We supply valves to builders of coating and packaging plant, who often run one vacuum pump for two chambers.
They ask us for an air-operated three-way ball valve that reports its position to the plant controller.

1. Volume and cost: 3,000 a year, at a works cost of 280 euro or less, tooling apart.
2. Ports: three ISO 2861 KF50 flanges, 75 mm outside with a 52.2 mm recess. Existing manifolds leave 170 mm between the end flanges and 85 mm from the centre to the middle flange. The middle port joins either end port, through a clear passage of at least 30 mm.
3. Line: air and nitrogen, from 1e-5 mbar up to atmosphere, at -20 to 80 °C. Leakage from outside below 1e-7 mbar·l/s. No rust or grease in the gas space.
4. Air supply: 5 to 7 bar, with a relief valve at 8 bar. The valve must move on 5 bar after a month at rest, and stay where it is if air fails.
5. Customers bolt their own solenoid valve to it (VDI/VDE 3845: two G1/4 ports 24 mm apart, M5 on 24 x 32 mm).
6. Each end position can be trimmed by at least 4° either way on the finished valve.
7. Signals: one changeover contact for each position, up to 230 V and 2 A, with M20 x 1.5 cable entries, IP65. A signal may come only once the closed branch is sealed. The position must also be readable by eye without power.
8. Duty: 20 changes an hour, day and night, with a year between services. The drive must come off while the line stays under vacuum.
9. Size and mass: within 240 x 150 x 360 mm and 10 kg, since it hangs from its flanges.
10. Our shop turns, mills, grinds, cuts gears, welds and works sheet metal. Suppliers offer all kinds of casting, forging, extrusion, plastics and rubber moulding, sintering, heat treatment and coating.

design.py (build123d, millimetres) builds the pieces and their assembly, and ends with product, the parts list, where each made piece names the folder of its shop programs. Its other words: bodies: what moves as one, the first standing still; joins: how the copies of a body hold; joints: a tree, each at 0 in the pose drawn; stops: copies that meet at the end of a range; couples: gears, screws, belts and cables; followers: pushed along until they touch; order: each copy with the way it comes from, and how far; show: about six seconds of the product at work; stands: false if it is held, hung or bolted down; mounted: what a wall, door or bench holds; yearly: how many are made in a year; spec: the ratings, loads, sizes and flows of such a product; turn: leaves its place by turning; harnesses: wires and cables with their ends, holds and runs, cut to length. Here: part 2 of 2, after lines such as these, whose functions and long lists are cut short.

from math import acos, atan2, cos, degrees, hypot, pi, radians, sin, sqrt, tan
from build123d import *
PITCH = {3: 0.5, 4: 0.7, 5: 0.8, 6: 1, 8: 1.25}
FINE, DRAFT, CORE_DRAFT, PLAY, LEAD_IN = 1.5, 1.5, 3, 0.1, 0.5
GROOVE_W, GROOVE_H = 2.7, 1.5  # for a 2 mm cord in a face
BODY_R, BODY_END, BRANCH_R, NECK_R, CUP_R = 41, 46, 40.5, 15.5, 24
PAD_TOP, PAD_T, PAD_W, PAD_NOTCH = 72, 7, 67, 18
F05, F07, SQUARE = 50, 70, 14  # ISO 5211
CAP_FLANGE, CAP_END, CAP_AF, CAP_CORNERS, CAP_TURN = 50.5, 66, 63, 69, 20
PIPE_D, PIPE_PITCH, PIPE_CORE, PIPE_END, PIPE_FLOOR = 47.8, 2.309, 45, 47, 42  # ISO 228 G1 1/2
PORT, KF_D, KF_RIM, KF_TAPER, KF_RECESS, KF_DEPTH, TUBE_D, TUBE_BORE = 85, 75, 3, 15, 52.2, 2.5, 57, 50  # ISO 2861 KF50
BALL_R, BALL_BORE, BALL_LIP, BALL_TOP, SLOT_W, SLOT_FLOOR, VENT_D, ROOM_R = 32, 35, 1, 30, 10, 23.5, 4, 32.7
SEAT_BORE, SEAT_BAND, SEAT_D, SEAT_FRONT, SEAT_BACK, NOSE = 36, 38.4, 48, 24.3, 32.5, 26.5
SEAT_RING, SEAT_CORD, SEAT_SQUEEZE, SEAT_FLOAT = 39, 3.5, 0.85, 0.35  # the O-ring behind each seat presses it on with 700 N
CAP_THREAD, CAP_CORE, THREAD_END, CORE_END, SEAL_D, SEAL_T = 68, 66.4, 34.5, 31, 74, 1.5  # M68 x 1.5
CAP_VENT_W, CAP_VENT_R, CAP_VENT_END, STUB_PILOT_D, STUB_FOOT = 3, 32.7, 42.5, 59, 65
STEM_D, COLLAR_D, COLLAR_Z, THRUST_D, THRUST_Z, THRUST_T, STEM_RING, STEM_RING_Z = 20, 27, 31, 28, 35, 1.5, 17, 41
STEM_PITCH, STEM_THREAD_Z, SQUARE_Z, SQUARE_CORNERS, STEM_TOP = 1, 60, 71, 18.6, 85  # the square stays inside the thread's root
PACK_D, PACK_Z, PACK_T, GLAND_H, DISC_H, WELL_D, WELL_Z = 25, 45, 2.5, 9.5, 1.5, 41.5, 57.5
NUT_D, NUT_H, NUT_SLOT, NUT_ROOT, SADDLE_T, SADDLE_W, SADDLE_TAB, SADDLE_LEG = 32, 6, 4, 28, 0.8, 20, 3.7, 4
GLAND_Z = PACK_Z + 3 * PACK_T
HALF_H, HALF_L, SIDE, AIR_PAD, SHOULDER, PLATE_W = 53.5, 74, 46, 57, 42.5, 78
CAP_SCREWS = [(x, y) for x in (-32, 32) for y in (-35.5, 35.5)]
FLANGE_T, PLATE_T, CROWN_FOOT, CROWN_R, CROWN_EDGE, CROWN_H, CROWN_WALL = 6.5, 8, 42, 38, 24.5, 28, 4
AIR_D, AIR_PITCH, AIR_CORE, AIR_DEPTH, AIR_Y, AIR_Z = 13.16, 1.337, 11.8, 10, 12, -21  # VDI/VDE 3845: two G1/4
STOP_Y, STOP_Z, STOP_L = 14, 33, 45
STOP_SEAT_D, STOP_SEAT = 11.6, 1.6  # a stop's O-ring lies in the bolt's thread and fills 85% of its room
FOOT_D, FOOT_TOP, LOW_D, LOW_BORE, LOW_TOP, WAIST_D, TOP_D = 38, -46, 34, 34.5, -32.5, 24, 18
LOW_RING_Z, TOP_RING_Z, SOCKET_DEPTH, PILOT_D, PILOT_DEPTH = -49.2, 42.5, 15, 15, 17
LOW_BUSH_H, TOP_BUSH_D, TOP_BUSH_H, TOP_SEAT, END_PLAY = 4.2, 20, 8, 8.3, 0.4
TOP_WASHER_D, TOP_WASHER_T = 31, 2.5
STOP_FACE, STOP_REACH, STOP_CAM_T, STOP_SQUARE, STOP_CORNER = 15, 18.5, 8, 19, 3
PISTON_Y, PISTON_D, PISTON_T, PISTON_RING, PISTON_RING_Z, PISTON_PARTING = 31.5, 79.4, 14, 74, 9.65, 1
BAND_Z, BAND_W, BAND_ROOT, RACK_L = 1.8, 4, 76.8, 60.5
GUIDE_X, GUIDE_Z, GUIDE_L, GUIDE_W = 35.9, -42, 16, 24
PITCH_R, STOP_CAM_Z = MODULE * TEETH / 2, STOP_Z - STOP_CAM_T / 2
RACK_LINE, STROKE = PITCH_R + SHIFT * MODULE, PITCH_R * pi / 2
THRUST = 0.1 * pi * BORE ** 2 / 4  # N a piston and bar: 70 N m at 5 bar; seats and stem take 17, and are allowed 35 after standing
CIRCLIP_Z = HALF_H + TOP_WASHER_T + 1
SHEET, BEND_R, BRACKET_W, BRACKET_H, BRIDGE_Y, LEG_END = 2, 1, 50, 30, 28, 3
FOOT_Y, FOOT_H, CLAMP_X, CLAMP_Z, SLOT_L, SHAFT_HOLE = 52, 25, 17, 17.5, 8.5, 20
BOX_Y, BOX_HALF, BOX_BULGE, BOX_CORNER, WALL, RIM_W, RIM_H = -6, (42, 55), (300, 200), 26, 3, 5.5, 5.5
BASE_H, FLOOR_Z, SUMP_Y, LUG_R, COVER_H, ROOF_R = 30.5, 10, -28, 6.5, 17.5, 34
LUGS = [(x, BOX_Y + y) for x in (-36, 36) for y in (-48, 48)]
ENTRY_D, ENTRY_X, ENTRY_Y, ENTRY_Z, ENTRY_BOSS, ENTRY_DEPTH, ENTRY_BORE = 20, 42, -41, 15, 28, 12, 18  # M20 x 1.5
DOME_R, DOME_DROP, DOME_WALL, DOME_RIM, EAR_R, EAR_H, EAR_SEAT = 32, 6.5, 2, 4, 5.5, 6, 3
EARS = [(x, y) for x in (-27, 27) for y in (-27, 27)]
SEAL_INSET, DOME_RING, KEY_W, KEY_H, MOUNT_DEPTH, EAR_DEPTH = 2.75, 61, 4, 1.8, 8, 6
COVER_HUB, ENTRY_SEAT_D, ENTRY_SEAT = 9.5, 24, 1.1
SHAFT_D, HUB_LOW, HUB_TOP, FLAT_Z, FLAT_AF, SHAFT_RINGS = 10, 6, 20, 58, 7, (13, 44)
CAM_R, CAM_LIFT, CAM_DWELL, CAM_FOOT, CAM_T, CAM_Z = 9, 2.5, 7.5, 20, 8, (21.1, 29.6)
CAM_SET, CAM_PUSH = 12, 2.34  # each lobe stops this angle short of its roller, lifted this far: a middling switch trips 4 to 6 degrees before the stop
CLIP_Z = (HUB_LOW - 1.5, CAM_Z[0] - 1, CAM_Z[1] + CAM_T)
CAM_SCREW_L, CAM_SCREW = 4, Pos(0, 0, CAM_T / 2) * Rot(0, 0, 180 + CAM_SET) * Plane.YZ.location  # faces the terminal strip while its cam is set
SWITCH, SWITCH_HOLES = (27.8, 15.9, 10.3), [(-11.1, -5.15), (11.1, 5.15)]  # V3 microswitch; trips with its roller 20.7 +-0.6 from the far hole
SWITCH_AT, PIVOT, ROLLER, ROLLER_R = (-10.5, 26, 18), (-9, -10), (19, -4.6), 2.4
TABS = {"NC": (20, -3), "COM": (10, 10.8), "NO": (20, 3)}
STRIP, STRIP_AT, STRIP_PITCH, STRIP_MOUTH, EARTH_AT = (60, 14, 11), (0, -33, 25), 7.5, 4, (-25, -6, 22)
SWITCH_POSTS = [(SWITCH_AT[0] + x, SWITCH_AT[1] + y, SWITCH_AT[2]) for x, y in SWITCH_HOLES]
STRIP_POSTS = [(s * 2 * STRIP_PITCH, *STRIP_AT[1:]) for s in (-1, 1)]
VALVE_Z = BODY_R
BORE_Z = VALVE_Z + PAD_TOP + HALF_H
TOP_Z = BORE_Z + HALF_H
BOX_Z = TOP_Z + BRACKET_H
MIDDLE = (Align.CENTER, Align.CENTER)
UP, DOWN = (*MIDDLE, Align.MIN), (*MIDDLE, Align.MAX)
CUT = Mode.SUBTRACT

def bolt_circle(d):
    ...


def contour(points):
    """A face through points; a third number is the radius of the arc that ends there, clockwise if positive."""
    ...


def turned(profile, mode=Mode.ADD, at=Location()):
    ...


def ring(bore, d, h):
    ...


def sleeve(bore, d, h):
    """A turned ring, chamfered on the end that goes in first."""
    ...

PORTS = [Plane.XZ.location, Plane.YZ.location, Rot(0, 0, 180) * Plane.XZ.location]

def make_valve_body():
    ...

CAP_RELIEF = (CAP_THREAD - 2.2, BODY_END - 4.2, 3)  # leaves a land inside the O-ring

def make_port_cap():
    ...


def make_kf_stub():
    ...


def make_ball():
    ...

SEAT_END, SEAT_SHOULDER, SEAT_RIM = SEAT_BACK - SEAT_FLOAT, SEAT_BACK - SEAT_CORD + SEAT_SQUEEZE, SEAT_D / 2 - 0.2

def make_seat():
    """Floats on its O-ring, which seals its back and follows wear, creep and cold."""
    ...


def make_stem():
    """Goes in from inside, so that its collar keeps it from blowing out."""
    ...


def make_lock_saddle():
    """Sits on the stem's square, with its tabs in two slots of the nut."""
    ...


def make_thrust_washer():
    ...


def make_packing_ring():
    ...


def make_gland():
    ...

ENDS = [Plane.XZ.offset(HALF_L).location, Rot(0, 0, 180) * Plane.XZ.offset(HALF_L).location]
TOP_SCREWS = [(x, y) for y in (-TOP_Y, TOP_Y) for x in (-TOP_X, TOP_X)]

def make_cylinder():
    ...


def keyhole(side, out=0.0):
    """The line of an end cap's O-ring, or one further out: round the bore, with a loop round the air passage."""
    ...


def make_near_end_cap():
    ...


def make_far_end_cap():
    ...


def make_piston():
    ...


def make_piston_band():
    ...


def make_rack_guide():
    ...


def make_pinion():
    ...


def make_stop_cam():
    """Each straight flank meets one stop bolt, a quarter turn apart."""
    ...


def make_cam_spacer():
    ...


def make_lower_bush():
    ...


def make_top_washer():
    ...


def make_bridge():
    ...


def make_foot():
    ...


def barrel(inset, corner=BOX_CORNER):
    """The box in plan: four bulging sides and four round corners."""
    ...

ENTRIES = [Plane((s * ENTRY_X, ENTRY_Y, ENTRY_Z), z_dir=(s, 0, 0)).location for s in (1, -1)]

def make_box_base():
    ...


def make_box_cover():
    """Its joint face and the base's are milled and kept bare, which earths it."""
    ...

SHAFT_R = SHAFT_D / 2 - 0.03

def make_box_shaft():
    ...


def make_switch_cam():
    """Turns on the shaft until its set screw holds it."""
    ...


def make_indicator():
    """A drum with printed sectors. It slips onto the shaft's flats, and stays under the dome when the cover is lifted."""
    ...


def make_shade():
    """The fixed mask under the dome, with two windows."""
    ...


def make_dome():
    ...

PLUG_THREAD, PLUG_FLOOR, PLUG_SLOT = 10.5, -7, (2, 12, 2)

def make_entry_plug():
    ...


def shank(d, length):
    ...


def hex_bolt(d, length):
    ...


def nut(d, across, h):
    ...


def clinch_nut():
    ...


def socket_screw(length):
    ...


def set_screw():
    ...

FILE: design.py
def pan_screw(d, length):
    r, h = {3: (2.8, 2.4), 4: (4, 3.1), 5: (4.75, 3.7)}[d]
    with BuildPart() as p:
        turned([(0, 0), (r, 0), (r, 0.45 * h), (0.6 * r, h, -0.8 * h), (0, h)])
        shank(d, length)
        with Locations((0, 0, h)), PolarLocations(0, 2, angular_range=180):
            Box(d, d / 5, h / 2, align=DOWN, mode=CUT)
    return p.part


def o_ring(bore, cord):
    return Solid.make_torus((bore + cord) / 2, cord / 2)


def split_ring(bore, d, h, gap):
    """A spring washer or E-clip, open toward +x."""
    with BuildPart() as p:
        add(ring(bore, d, h))
        Box(d, gap, 3 * h, align=(Align.MIN, *MIDDLE), mode=CUT)
    return p.part


def circlip():
    with BuildPart() as p:
        with BuildSketch():
            with Locations((-0.5, 0)):
                Circle(10.4)
            with Locations((10.3, -2.5), (10.3, 2.5)):
                Circle(2.1)
                Circle(1, mode=CUT)
            Circle(8.5, mode=CUT)
            Rectangle(TOP_D, 1, align=(Align.MIN, Align.CENTER), mode=CUT)
        extrude(amount=1.2)
    return p.part


def slotted_nut():
    with BuildPart() as p:
        turned([(STEM_D / 2, 0), (13, 0), (NUT_D / 2, 1.7), (NUT_D / 2, NUT_H), (STEM_D / 2, NUT_H)])
        with PolarLocations(NUT_D / 2, 4):
            Box(NUT_D - NUT_ROOT, NUT_SLOT, NUT_H, align=UP, mode=CUT)
    return p.part


def disc_spring():
    with BuildPart() as p:
        turned([(10.2, 0), (12, 0), (20, DISC_H - 1), (20, DISC_H), (18.2, DISC_H), (10.2, 1)])
    return p.part


def laid_ring(line):
    path = contour(line).outer_wire()
    with BuildPart() as p:
        with BuildSketch(Plane(path @ 0, z_dir=path % 0)):
            Circle(1)
        sweep(path=path)
    return p.part


def microswitch():
    with BuildPart() as p:
        Box(*SWITCH, align=UP)
        fillet(p.edges().filter_by(Axis.Z), 2.7)
        with Locations((PIVOT[0], PIVOT[1] + 0.5, 1), (PIVOT[0], PIVOT[1] + 0.5, SWITCH[2] - 3)):
            Box(4, 5, 2, align=UP)
        with Locations(*[(x - 4, y, SWITCH[2] / 2) for x, y in TABS.values()]):
            Box(8, 0.5, 4.8)
        with Locations((TABS["COM"][0] - 7.75, TABS["COM"][1] - 2, SWITCH[2] / 2)):
            Box(0.5, 4, 4.8)
        with Locations(*SWITCH_HOLES):
            Hole(1.6)
        with Locations(PIVOT):
            Hole(1.05)
    return p.part


def switch_lever():
    with BuildPart() as p:
        Cylinder(1, SWITCH[2] - 2)
        extrude(contour([(0, -0.3), (ROLLER[0], ROLLER[1] + 1.6), (ROLLER[0], ROLLER[1] + 2.2), (0, 0.3)]), 2.1, both=True)
        with Locations(ROLLER):
            Cylinder(ROLLER_R, 3.2)
    return p.part


def terminal_strip():
    with BuildPart() as p:
        Box(*STRIP, align=UP)
        with Locations((0, 0, STRIP[2])), GridLocations(STRIP_PITCH, 7, 8, 2):
            Hole(2, 3)
        for s in (-1, 1):
            with Locations(Plane.XZ.offset(s * STRIP[1] / 2)), Locations((0, STRIP_MOUTH)), GridLocations(STRIP_PITCH, 0, 8, 1):
                Hole(1.6, 4)
        with Locations(*[(x, 0) for x, _, _ in STRIP_POSTS]):
            Hole(1.6)
    return p.part


LEVER_SWING = degrees(acos(ROLLER[1] / hypot(*ROLLER)) - acos((ROLLER[1] + CAM_PUSH) / hypot(*ROLLER)))
LEVER_AT = [(SWITCH_AT[0] + PIVOT[0], SWITCH_AT[1] + PIVOT[1], BOX_Z + SWITCH_AT[2] + (k + 0.5) * SWITCH[2]) for k in (0, 1)]

if __name__ == "__main__":
    valve, bore, top, box = (Pos(0, 0, z) for z in (VALVE_Z, BORE_Z, TOP_Z, BOX_Z))
    cover, dome = box * Pos(0, 0, BASE_H), box * Pos(0, 0, BASE_H + COVER_H)
    flip, halves = Rot(180, 0, 0), [Rot(0, 0, 180), Rot(0, 0, 0)]
    ports = [valve * port for port in PORTS]
    seats = ports + [valve * Rot(0, -90, 0)]
    pistons = [bore * half * Pos(0, PISTON_Y) * Rot(-90, 0, 0) for half in halves]
    stops = [bore * Plane.YZ.offset(SIDE).location * Pos(y, STOP_Z) * Rot(0, 0, 30) for y in (-STOP_Y, STOP_Y)]
    pad_bolts = [valve * Pos(x, y, PAD_TOP - PAD_T) * flip for x, y in bolt_circle(F07)]
    foot_bolts = [top * Pos(x, y, SHEET) for x, y in TOP_SCREWS]
    clamps = [top * half * Pos(x, BRIDGE_Y, CLAMP_Z) * Rot(-90, 0, 0) for half in halves for x in (-CLAMP_X, CLAMP_X)]
    box_bolts = [box * Pos(x, y, -SHEET) * flip for x, y in bolt_circle(F05)]
    cams = [box * Pos(0, 0, CAM_Z[0]) * Rot(0, 0, -CAM_SET), box * Pos(0, 0, CAM_Z[1] + CAM_T) * Rot(0, 0, 90 + CAM_SET) * flip]
    cap, stub, seat, packing = make_port_cap(), make_kf_stub(), make_seat(), make_packing_ring()
    piston, piston_band, guide, foot, cam = make_piston(), make_piston_band(), make_rack_guide(), make_foot(), make_switch_cam()
    assembly = Compound(children=[
        valve * make_valve_body(),  # Valve body-1
        *[at * Rot(0, 0, s * CAP_TURN) * cap for at, s in zip(ports, (1, -1, 1))],  # Port cap
        *[at * stub for at in ports],  # KF stub
        *[at * Pos(0, 0, BODY_END - SEAL_T / 2) * o_ring(CAP_THREAD, 2) for at in ports],  # Cap seal
        *[at * seat for at in seats],  # Seat
        *[at * Pos(0, 0, (SEAT_SHOULDER + SEAT_BACK) / 2) * o_ring(SEAT_RING, SEAT_CORD) for at in seats],  # Seat O-ring
        valve * make_ball(),  # Ball-1
        valve * make_stem(),  # Stem-1
        valve * Pos(0, 0, THRUST_Z) * make_thrust_washer(),  # Thrust washer-1
        valve * Pos(0, 0, STEM_RING_Z) * o_ring(STEM_RING, 2),  # Stem O-ring-1
        *[valve * Pos(0, 0, PACK_Z + k * PACK_T) * flip * packing for k in (1, 2, 3)],  # Packing ring
        valve * Pos(0, 0, GLAND_Z + GLAND_H) * flip * make_gland(),  # Gland-1
        *[valve * Pos(0, 0, GLAND_Z + GLAND_H) * at * disc_spring() for at in (Pos(), Pos(0, 0, 2 * DISC_H) * flip)],  # Disc spring
        valve * Pos(0, 0, GLAND_Z + GLAND_H + 2 * DISC_H) * slotted_nut(),  # Stem nut-1
        valve * Pos(0, 0, SQUARE_Z) * make_lock_saddle(),  # Lock saddle-1
        *[at * split_ring(8.2, 14.8, 2, 0.8) for at in pad_bolts],  # Spring washer
        *[at * Pos(0, 0, 2) * hex_bolt(8, 20) for at in pad_bolts],  # Mounting bolt
        bore * make_cylinder(),  # Cylinder-1
        bore * ENDS[0] * make_near_end_cap(),  # Near end cap-1
        bore * ENDS[1] * make_far_end_cap(),  # Far end cap-1
        *[bore * end * Pos(0, 0, GROOVE_H / 2) * Rot(0, 180 * k, 0) * laid_ring(keyhole(1)) for k, end in enumerate(ENDS)],  # End cap O-ring
        *[bore * end * Pos(x, y, PLATE_T) * socket_screw(20) for end in ENDS for x, y in CAP_SCREWS],  # End cap screw
        *[at * piston for at in pistons],  # Piston
        *[at * Pos(0, 0, PISTON_RING_Z) * o_ring(PISTON_RING, 3.5) for at in pistons],  # Piston O-ring
        *[at * Pos(0, 0, BAND_Z + 0.1) * piston_band for at in pistons],  # Piston band
        *[at * Pos(0, 0, GUIDE_Z) * guide for at in pistons],  # Rack guide
        bore * make_pinion(),  # Pinion-1
        bore * Pos(0, 0, STOP_CAM_Z) * make_stop_cam(),  # Stop cam-1
        bore * Pos(0, 0, STOP_CAM_Z + STOP_CAM_T) * make_cam_spacer(),  # Cam spacer-1
        bore * Pos(0, 0, FOOT_TOP + END_PLAY) * make_lower_bush(),  # Lower bush-1
        top * Pos(0, 0, TOP_BUSH_H - TOP_SEAT) * flip * sleeve(TOP_D, TOP_BUSH_D, TOP_BUSH_H),  # Upper bush-1
        top * make_top_washer(),  # Top washer-1
        bore * Pos(0, 0, LOW_RING_Z) * o_ring(LOW_D, 2.5),  # Lower pinion O-ring-1
        bore * Pos(0, 0, TOP_RING_Z) * o_ring(15, 2),  # Upper pinion O-ring-1
        top * Pos(0, 0, TOP_WASHER_T) * ring(TOP_D, 25, 1),  # Pinion washer-1
        bore * Pos(0, 0, CIRCLIP_Z) * circlip(),  # Circlip-1
        *[at * Pos(0, 0, -STOP_SEAT / 2) * o_ring(7, 2) for at in stops],  # Stop O-ring
        *[at * ring(8.4, 16, 1.6) for at in stops],  # Stop washer
        *[at * Pos(0, 0, 1.6) * nut(8, 13, 6.8) for at in stops],  # Stop nut
        *[at * Pos(0, 0, STOP_FACE + STOP_L - SIDE) * hex_bolt(8, STOP_L) for at in stops],  # Stop bolt
        *[top * half * foot for half in halves],  # Bracket foot
        *[at * Pos(0, 0, -2 * SHEET) * flip * clinch_nut() for at in clamps],  # Clinch nut
        top * make_bridge(),  # Bracket bridge-1
        *[at * ring(5.3, 10, 1) for at in foot_bolts + clamps],  # Bracket washer
        *[at * Pos(0, 0, 2.2) * hex_bolt(5, 12) for at in foot_bolts],  # Foot bolt
        *[at * Pos(0, 0, 1) * split_ring(5.1, 9.2, 1.2, 0.6) for at in foot_bolts + clamps],  # Bracket spring washer
        *[at * Pos(0, 0, 2.2) * pan_screw(5, 10) for at in clamps],  # Bracket screw
        *[at * split_ring(6.1, 11.8, 1.6, 0.7) for at in box_bolts],  # Box washer
        *[at * Pos(0, 0, 1.6) * hex_bolt(6, 10) for at in box_bolts],  # Box bolt
        box * make_box_base(),  # Box base-1
        *[box * at * make_entry_plug() for at in ENTRIES],  # Entry plug
        *[box * at * Pos(0, 0, -ENTRY_SEAT / 2) * o_ring(ENTRY_D, 1.5) for at in ENTRIES],  # Entry O-ring
        box * make_box_shaft(),  # Box shaft-1
        *[box * Pos(0, 0, z) * o_ring(7.5, 1.5) for z in SHAFT_RINGS],  # Shaft O-ring
        *[box * Pos(0, 0, z) * split_ring(8, 16, 1, 6.5) for z in CLIP_Z],  # E-clip
        cams[0] * cam,  # Lower cam-1
        cams[1] * cam,  # Upper cam-1
        *[at * CAM_SCREW * Pos(0, 0, SHAFT_R + CAM_SCREW_L) * set_screw() for at in cams],  # Cam screw
        *[box * Pos(SWITCH_AT) * Pos(0, 0, k * SWITCH[2]) * microswitch() for k in (0, 1)],  # Limit switch
        *[Pos(at) * Rot(0, 0, k * LEVER_SWING) * switch_lever() for k, at in enumerate(LEVER_AT)],  # Switch lever
        *[box * Pos(x, y, z + 2 * SWITCH[2]) * pan_screw(3, 25) for x, y, z in SWITCH_POSTS],  # Switch screw
        box * Pos(STRIP_AT) * terminal_strip(),  # Terminal strip-1
        *[box * Pos(x, y, z + STRIP[2]) * pan_screw(3, 16) for x, y, z in STRIP_POSTS],  # Strip screw
        box * Pos(EARTH_AT) * ring(4.3, 9, 0.8),  # Earth washer-1
        box * Pos(EARTH_AT) * Pos(0, 0, 0.8) * split_ring(4.1, 7.6, 0.9, 0.5),  # Earth spring washer-1
        box * Pos(EARTH_AT) * Pos(0, 0, 1.7) * pan_screw(4, 8),  # Earth screw-1
        cover * Pos(0, 0, -GROOVE_H / 2) * laid_ring(barrel(SEAL_INSET)),  # Cover O-ring-1
        cover * make_box_cover(),  # Box cover-1
        *[cover * Pos(x, y, RIM_H + 0.5) * hex_bolt(5, 12) for x, y in LUGS],  # Cover bolt
        dome * make_indicator(),  # Indicator-1
        dome * make_shade(),  # Shade-1
        dome * Pos(0, 0, -0.56) * o_ring(DOME_RING, 1.5),  # Dome O-ring-1
        dome * make_dome(),  # Dome-1
        *[dome * Pos(x, y, EAR_SEAT) * pan_screw(3, 8) for x, y in EARS],  # Dome screw
    ])


def made(folder, material, finish, **more):
    return {"folder": folder, "material": material, "finish": finish, **more}


def steel(name, **more):
    return {"bought": name, "material": "stainless steel 304", "finish": "stainless steel", **more}


def spring_steel(name, **more):
    return steel(name, material="stainless spring steel 301", **more)


def rubber(name, grade="NBR"):
    return {"bought": name, "material": f"rubber {grade}", "finish": "black rubber"}


def thread(male, d, pitch, start, end, at=Location()):
    return {"male": male, "d": d, "pitch": pitch, "from": (at * Pos(0, 0, start)).position, "to": (at * Pos(0, 0, end)).position}


def copies(name, last, first=1):
    return [f"{name}-{k}" for k in range(first, last + 1)]


def put(way, travel, *steps):
    """One step of assembly for each copy, or list of copies, that comes from the same side."""
    return [{"put": s if isinstance(s, list) else [s], "from": way, "travel": travel} for s in steps]


def group(name, first, *steps):
    return {"group": name, "steps": [{"put": [first]}, *steps]}


def switch_leads(k, state, terminal, length, way, colours):
    """Three wires from switch k to the strip, from that terminal on; their sleeve holds one that breaks off."""
    z, x = LEVER_AT[k - 1][2], (3.5 - terminal) * STRIP_PITCH
    pins = {n: [SWITCH_AT[0] + u, SWITCH_AT[1] + v, z] for n, (u, v) in zip("123", TABS.values())}
    switch = {"on": f"Limit switch-{k}", "by": "solder", "at": pins["3"], "out": RIGHT, "pins": pins}
    strip = {"on": "Terminal strip-1", "by": "screw", "at": [x, STRIP_AT[1] + STRIP[1] / 2, BOX_Z + STRIP_AT[2] + STRIP_MOUTH],
             "out": FAR, "row": LEFT, "pitch": STRIP_PITCH}
    return {"name": f"{state.title()} signal", "after": "Strip screw-2", "ends": {"switch": switch, "strip": strip},
            "runs": [{"via": ["switch", length, *[[*point, z] for point in way], "strip"], "cover": "sleeve"}],
            "wires": [[f"{state} {net}", f"switch.{n}", f"strip.{n}", f"0.75 mm2 {colour}", 3] for n, net, colour in zip("123", TABS, colours)]}


ABOVE, BELOW, NEAR, FAR, RIGHT, LEFT = (0, 0, 1), (0, 0, -1), (0, -1, 0), (0, 1, 0), (1, 0, 0), (-1, 0, 0)
MICROSWITCH = "V3 changeover microswitch with roller lever 250 V 16 A"
WETTED = ["Valve body-1", "Ball-1", "Stem-1", *copies("Port cap", 3), *copies("KF stub", 3), *copies("Seat", 4), *copies("Cap seal", 3),
          *copies("Seat O-ring", 4), "Thrust washer-1", "Stem O-ring-1"]
ORANGE, BLACK, CELSIUS = "#d9502f paint", "black paint", [-20, 80]

product = {
    "name": "Pneumatic three-way vacuum ball valve",
    "yearly": 3000,
    "pieces": {
        "Valve body": made("valve_body", "stainless steel 304", "stainless steel",
                           threads=[thread(False, CAP_THREAD, FINE, BODY_END - SEAL_T, THREAD_END, at) for at in PORTS]),
        "Port cap": made("port_cap", "stainless steel 304", "stainless steel",
                         threads=[thread(True, CAP_THREAD, FINE, THREAD_END + 1, CAP_RELIEF[1]), thread(False, PIPE_D, PIPE_PITCH, STUB_FOOT, PIPE_END)]),
        "KF stub": made("kf_stub", "stainless steel 304", "stainless steel"),
        "Seat": made("seat", "PTFE", "white plastic"),
        "Ball": made("ball", "stainless steel 304", "polished stainless steel"),
        "Stem": made("stem", "stainless steel 17-4PH", "stainless steel",  # bar aged to H1150: bears the actuator's stall on a jammed ball
                     threads=[thread(True, STEM_D, STEM_PITCH, SQUARE_Z, STEM_THREAD_Z)]),
        "Thrust washer": made("thrust_washer", "PTFE", "white plastic"),
        "Packing ring": made("packing_ring", "PTFE", "white plastic"),
        "Gland": made("gland", "stainless steel 304", "stainless steel"),
        "Lock saddle": made("lock_saddle", "stainless steel 304", "stainless steel"),
        "Cylinder": made("cylinder", "aluminium 6063-T6", "grey anodised aluminium",
                         threads=[thread(False, 8, PITCH[8], SIDE - STOP_SEAT, SIDE / 2, Plane.YZ.location * Pos(y, STOP_Z)) for y in (-STOP_Y, STOP_Y)]),
        "Near end cap": made("near_end_cap", "aluminium A380", ORANGE),
        "Far end cap": made("far_end_cap", "aluminium A380", ORANGE),
        "Piston": made("piston", "aluminium A380", "aluminium"),
        "Piston band": made("piston_band", "acetal (POM)", "white plastic", flexible=True),
        "Rack guide": made("rack_guide", "PA6", "black plastic"),
        "Pinion": made("pinion", "steel C45", "nickel"),
        "Stop cam": made("stop_cam", "steel C45", "blackened steel"),
        "Cam spacer": made("cam_spacer", "acetal (POM)", "white plastic"),
        "Lower bush": made("lower_bush", "acetal (POM)", "white plastic"),
        "Top washer": made("top_washer", "acetal (POM)", "#2e9a6b plastic"),
        "Bracket foot": made("foot", "steel DC01", BLACK),
        "Bracket bridge": made("bridge", "steel DC01", BLACK),
        "Box base": made("box_base", "aluminium A380", BLACK, threads=[thread(False, ENTRY_D, FINE, -ENTRY_SEAT, -ENTRY_DEPTH, at) for at in ENTRIES]),
        "Box cover": made("box_cover", "aluminium A380", BLACK),
        "Entry plug": made("entry_plug", "PP", "#e5262b plastic", threads=[thread(True, ENTRY_D, FINE, -ENTRY_SEAT, -PLUG_THREAD)]),
        "Box shaft": made("box_shaft", "stainless steel 303", "stainless steel"),
        **{f"{side} cam": made("switch_cam", "stainless steel 304", "stainless steel",
                               threads=[thread(False, 3, PITCH[3], CAM_R, SHAFT_D / 2, CAM_SCREW)]) for side in ("Lower", "Upper")},
        "Indicator": made("indicator", "ABS", "#d8261e plastic"),
        "Shade": made("shade", "ABS", "black plastic"),
        "Dome": made("dome", "PC", "clear"),
        "Cap seal": rubber("ORING 68x2", "FKM"),
        "Seat O-ring": rubber("ORING 39x3.5", "FKM"),  # 75 Shore A
        "Stem O-ring": rubber("ORING 17x2", "FKM"),
        "End cap O-ring": rubber("O-ring 86 x 2, laid in its groove"),
        "Piston O-ring": rubber("ORING 74x3.5"),
        "Lower pinion O-ring": rubber("ORING 34x2.5"),
        "Upper pinion O-ring": rubber("ORING 15x2"),
        "Stop O-ring": rubber("ORING 7x2"),
        "Shaft O-ring": rubber("ORING 7.5x1.5"),
        "Entry O-ring": rubber("ORING 20x1.5"),
        "Dome O-ring": rubber("ORING 61x1.5"),
        "Cover O-ring": rubber("O-ring 98 x 2, laid in its groove"),
        "Disc spring": spring_steel("disc spring DIN 2093 C 40, free height 2.3, fitted at 1.5"),
        "Stem nut": steel("slotted nut DIN 981 KM4, M20 x 1", threads=[thread(False, STEM_D, STEM_PITCH, 0, NUT_H)]),
        "Upper bush": {"bought": "wrapped plain bush ISO 3547 18 x 20 x 8, PTFE lined", "material": "steel DC01",
                       "finish": "zinc steel"},  # bears 140 MPa; a stop puts 46 on it at 8 bar
        "Spring washer": spring_steel("spring washer DIN 127 B8"),
        "Mounting bolt": steel("ISO4017 M8x20"),
        "End cap screw": steel("ISO4762 M6x20"),
        "Pinion washer": steel("shim ring DIN 988 18 x 25 x 1"),
        "Circlip": spring_steel("circlip DIN 471 18 x 1.2", flexible=True),
        "Stop washer": steel("ISO7089 M8"),
        "Stop nut": steel("ISO4032 M8"),
        "Stop bolt": steel("ISO4017 M8x45"),  # A2-70
        "Bracket washer": steel("ISO7089 M5"),
        "Foot bolt": steel("ISO4017 M5x12"),
        "Clinch nut": {"bought": "CLINCH M5", "finish": BLACK},
        "Bracket spring washer": spring_steel("spring washer DIN 127 B5"),
        "Bracket screw": steel("ISO7045 M5x10"),
        "Box washer": spring_steel("spring washer DIN 127 B6"),  # with no plain washer under it
        "Box bolt": steel("ISO4017 M6x10"),
        "E-clip": spring_steel("DIN6799 8", flexible=True),
        "Cam screw": steel("set screw ISO 4026 M3 x 4", threads=[thread(True, 3, PITCH[3], 0, 0.3 - CAM_SCREW_L)]),
        "Switch screw": steel("ISO7045 M3x25"),
        "Strip screw": steel("ISO7045 M3x16"),
        "Earth washer": steel("ISO7089 M4"),
        "Earth spring washer": spring_steel("spring washer DIN 127 B4"),
        "Earth screw": steel("ISO7045 M4x8"),
        "Cover bolt": steel("ISO4017 M5x12"),
        "Dome screw": steel("ISO7045 M3x8"),
        "Limit switch": {"bought": MICROSWITCH, "finish": "black plastic", "material": "PBT-GF30", "grams": 7},
        "Switch lever": {"bought": MICROSWITCH, "finish": "stainless steel", "material": "stainless steel 304", "grams": 1},
        "Terminal strip": {"bought": "screw terminal strip 8-way 250 V 16 A", "finish": "white plastic", "material": "PC", "grams": 18},
    },
    "bodies": {
        "frame": ["Valve body-1"],
        "spindle": ["Pinion-1", "Stop cam-1", "Cam spacer-1", "Lower pinion O-ring-1", "Upper pinion O-ring-1", "Pinion washer-1", "Circlip-1",
                    "Stem-1", "Stem O-ring-1", "Stem nut-1", "Lock saddle-1", *copies("Disc spring", 2), "Ball-1", "Box shaft-1", *copies("Shaft O-ring", 2),
                    *copies("E-clip", 3), "Lower cam-1", "Upper cam-1", *copies("Cam screw", 2), "Indicator-1"],
        **{f"piston {k}": [f"{name}-{k}" for name in ("Piston", "Piston O-ring", "Piston band", "Rack guide")] for k in (1, 2)},
        **{f"lever {k}": [f"Switch lever-{k}"] for k in (1, 2)},
    },
    "joins": [*[[f"KF stub-{k}", f"Port cap-{k}", "weld"] for k in (1, 2, 3)],  # one purged TIG seam, melted through to its root
              ["Upper bush-1", "Cylinder-1", "press"],
              *[[f"Clinch nut-{k}", f"Bracket foot-{(k + 1) // 2}", "press"] for k in (1, 2, 3, 4)]],
    "joints": [
        # The stop bolts move each end 5 degrees either way; they stand as set, locked by their nuts
        {"name": "turn", "type": "hinge", "on": "frame", "moves": "spindle", "at": [0, 0, BORE_Z], "axis": ABOVE, "range": [0, 90]},
        *[{"name": f"stroke {k}", "type": "slide", "on": "frame", "moves": f"piston {k}", "at": [0, way[1] * PISTON_Y, BORE_Z], "axis": way, "range": [0, STROKE]}
          for k, way in ((1, NEAR), (2, FAR))],
        *[{"name": f"switch {k + 1}", "type": "hinge", "on": "frame", "moves": f"lever {k + 1}", "at": at, "axis": ABOVE,
           "range": [-k * LEVER_SWING, (1 - k) * LEVER_SWING]} for k, at in enumerate(LEVER_AT)],
    ],
    "stops": [{"joint": "turn", "at": 90, "between": ["Stop cam-1", "Stop bolt-1"]}, {"joint": "turn", "at": 0, "between": ["Stop cam-1", "Stop bolt-2"]}],
    "couples": [{"follows": f"stroke {k}", "drive": "turn", "ratio": STROKE / 90, "between": [f"Piston-{k}", "Pinion-1"]} for k in (1, 2)],
    "followers": [{"joint": f"switch {k}", "between": [f"Switch lever-{k}", cam], "toward": -1} for k, cam in ((1, "Lower cam-1"), (2, "Upper cam-1"))],
    "order": [
        {"put": ["Valve body-1"]},
        group("stem", "Stem-1", *put(ABOVE, 60, "Thrust washer-1", "Stem O-ring-1")),
        {"put": ["@stem"], "path": [[0, 0, ROOM_R - 1.2 - STEM_TOP], [80, 0, 0]]},
        *put(ABOVE, 50, *copies("Packing ring", 3), "Gland-1", *copies("Disc spring", 2), "Stem nut-1", "Lock saddle-1"),
        *put(RIGHT, 100, "Seat O-ring-4", "Seat-4", "Ball-1"),
        *[step for k, way, back in ((2, RIGHT, LEFT), (1, NEAR, FAR), (3, FAR, NEAR)) for step in (
            group(f"port {k}", f"Port cap-{k}", *put(way, 20, f"KF stub-{k}"), *put(back, 30, f"Cap seal-{k}", f"Seat O-ring-{k}", f"Seat-{k}")),
            *put(way, 40, f"@port {k}"))],
        # Both pistons are wound in together by the pinion, and each stop bolt goes in with its nut, washer and O-ring on it
        group("actuator", "Cylinder-1",
              *put(BELOW, 20, "Lower bush-1"), *put(ABOVE, 20, "Upper bush-1"),
              *[{"put": [copy], "path": [[0, 0, -STOP_CAM_T], [0, -100, 0]]} for copy in ("Cam spacer-1", "Stop cam-1")],
              group("pinion", "Pinion-1", *put(BELOW, 20, "Lower pinion O-ring-1"), *put(ABOVE, 40, "Upper pinion O-ring-1")),
              *put(BELOW, 135, "@pinion"), *put(ABOVE, 30, "Top washer-1", "Pinion washer-1", "Circlip-1"),
              *[step for k, way, back in ((1, NEAR, LEFT), (2, FAR, RIGHT)) for step in (
                  group(f"piston {k}", f"Piston-{k}", *put(way, 20, f"Piston band-{k}", f"Piston O-ring-{k}"), *put(back, 20, f"Rack guide-{k}")),
                  *put(way, 110, f"@piston {k}"))],
              *[step for k, way, cap in ((1, NEAR, "Near"), (2, FAR, "Far"))
                for step in put(way, 30, f"End cap O-ring-{k}", f"{cap} end cap-1", copies("End cap screw", 4 * k, 4 * k - 3))],
              *put(RIGHT, 60, *[copies(name, 2) for name in ("Stop O-ring", "Stop washer", "Stop nut", "Stop bolt")])),
        *put(ABOVE, 30, "@actuator"),
        *[{"put": [f"{name}-{k + 1}"], "path": [[0, 0, -drop], [2 * x, 2 * y, 0]]}
          for name, drop in (("Spring washer", 2), ("Mounting bolt", 20.1)) for k, (x, y) in enumerate(bolt_circle(F07))],
        *[group(f"foot {k}", f"Bracket foot-{k}", *put(way, 10, copies("Clinch nut", 2 * k, 2 * k - 1))) for k, way in ((1, FAR), (2, NEAR))],
        *put(ABOVE, 40, "@foot 1", "@foot 2", copies("Bracket washer", 4), copies("Bracket spring washer", 4), copies("Foot bolt", 4)),
        group("box", "Box base-1",
              *put(ABOVE, 60, ["Limit switch-1", "Switch lever-1"], ["Limit switch-2", "Switch lever-2"], copies("Switch screw", 2),
                   "Terminal strip-1", copies("Strip screw", 2), "Earth washer-1", "Earth spring washer-1", "Earth screw-1"),
              group("shaft", "Box shaft-1", *put(LEFT, 20, "E-clip-2"), *put(ABOVE, 50, "Lower cam-1", "Upper cam-1"),
                    *put(LEFT, 20, "E-clip-3", "Cam screw-1"), *put(NEAR, 20, "Cam screw-2"), *put(BELOW, 30, "Shaft O-ring-1"), *put(ABOVE, 30, "Shaft O-ring-2")),
              *put(ABOVE, 60, "@shaft"), *put(LEFT, 60, "E-clip-1"),
              *put(RIGHT, 20, "Entry O-ring-1", "Entry plug-1"), *put(LEFT, 20, "Entry O-ring-2", "Entry plug-2"),
              *put(BELOW, 40, "Bracket bridge-1", copies("Box washer", 4), copies("Box bolt", 4))),
        *put(ABOVE, 40, "@box"),
        *put(NEAR, 20, copies("Bracket washer", 6, 5), copies("Bracket spring washer", 6, 5), copies("Bracket screw", 2)),
        *put(FAR, 20, copies("Bracket washer", 8, 7), copies("Bracket spring washer", 8, 7), copies("Bracket screw", 4, 3)),
        group("cover", "Box cover-1", *put(ABOVE, 50, "Indicator-1", "Shade-1", "Dome O-ring-1", "Dome-1", copies("Dome screw", 4))),
        *put(ABOVE, 50, "Cover O-ring-1", "@cover", copies("Cover bolt", 4)),
    ],
    "show": [{"move": {"turn": angle}, "seconds": 1.5} for angle in (90, 0, 90, 0)],
    "harnesses": [switch_leads(2, "CLOSED", 1, 65, [(27, 14), (26, -6)], ("red", "black", "green")),
                  switch_leads(1, "OPEN", 4, 75, [(21, 14), (18, -10)], ("yellow", "white", "blue"))],
    "spec": {
        "mates": [[stub, "KF50 flange"] for stub in copies("KF stub", 3)] + [["Cylinder-1", "G1/4"], ["Box base-1", "M20x1.5"]],
        "vacuum": WETTED, "wetted": WETTED, "meets": ["air", "N2"], "mbar": 1e-5, "range_c": CELSIUS, "celsius": CELSIUS, "ip": 65,
        "work": [{"drive": "stroke 1", "by": "fluid", "out": "turn", "travel": 90, "newtons": 35000,
                  "rated": round(2 * 5 * THRUST)}],
        "loads": [{"in": copy, "bar": 8} for copy in ("Cylinder-1", "Near end cap-1", "Far end cap-1")] + [{"joint": "turn", "newton_metres": 35}]
        + [{"joint": f"stroke {k}", "newtons": round(8 * THRUST)} for k in (1, 2)],
        "flows": [{"of": "vacuum", "bar": 1, "in": [PORT - 5, 0, VALVE_Z], "out": [0, s * (PORT - 5), VALVE_Z], "open": {"turn": angle},
                   "shut": {"turn": 90 - angle}, "bore": 32} for s, angle in ((-1, 0), (1, 90))]
        + [{"of": "air", "bar": 8, "in": [AIR_PAD - 5, port, BORE_Z + AIR_Z], "out": [0, y, BORE_Z], "bore": 2.5}
           for port, y in ((-AIR_Y, -24), (AIR_Y, -HALF_L - 5), (AIR_Y, HALF_L + 5))],
    },
    "stands": False,
    "mounted": copies("KF stub", 3),
}
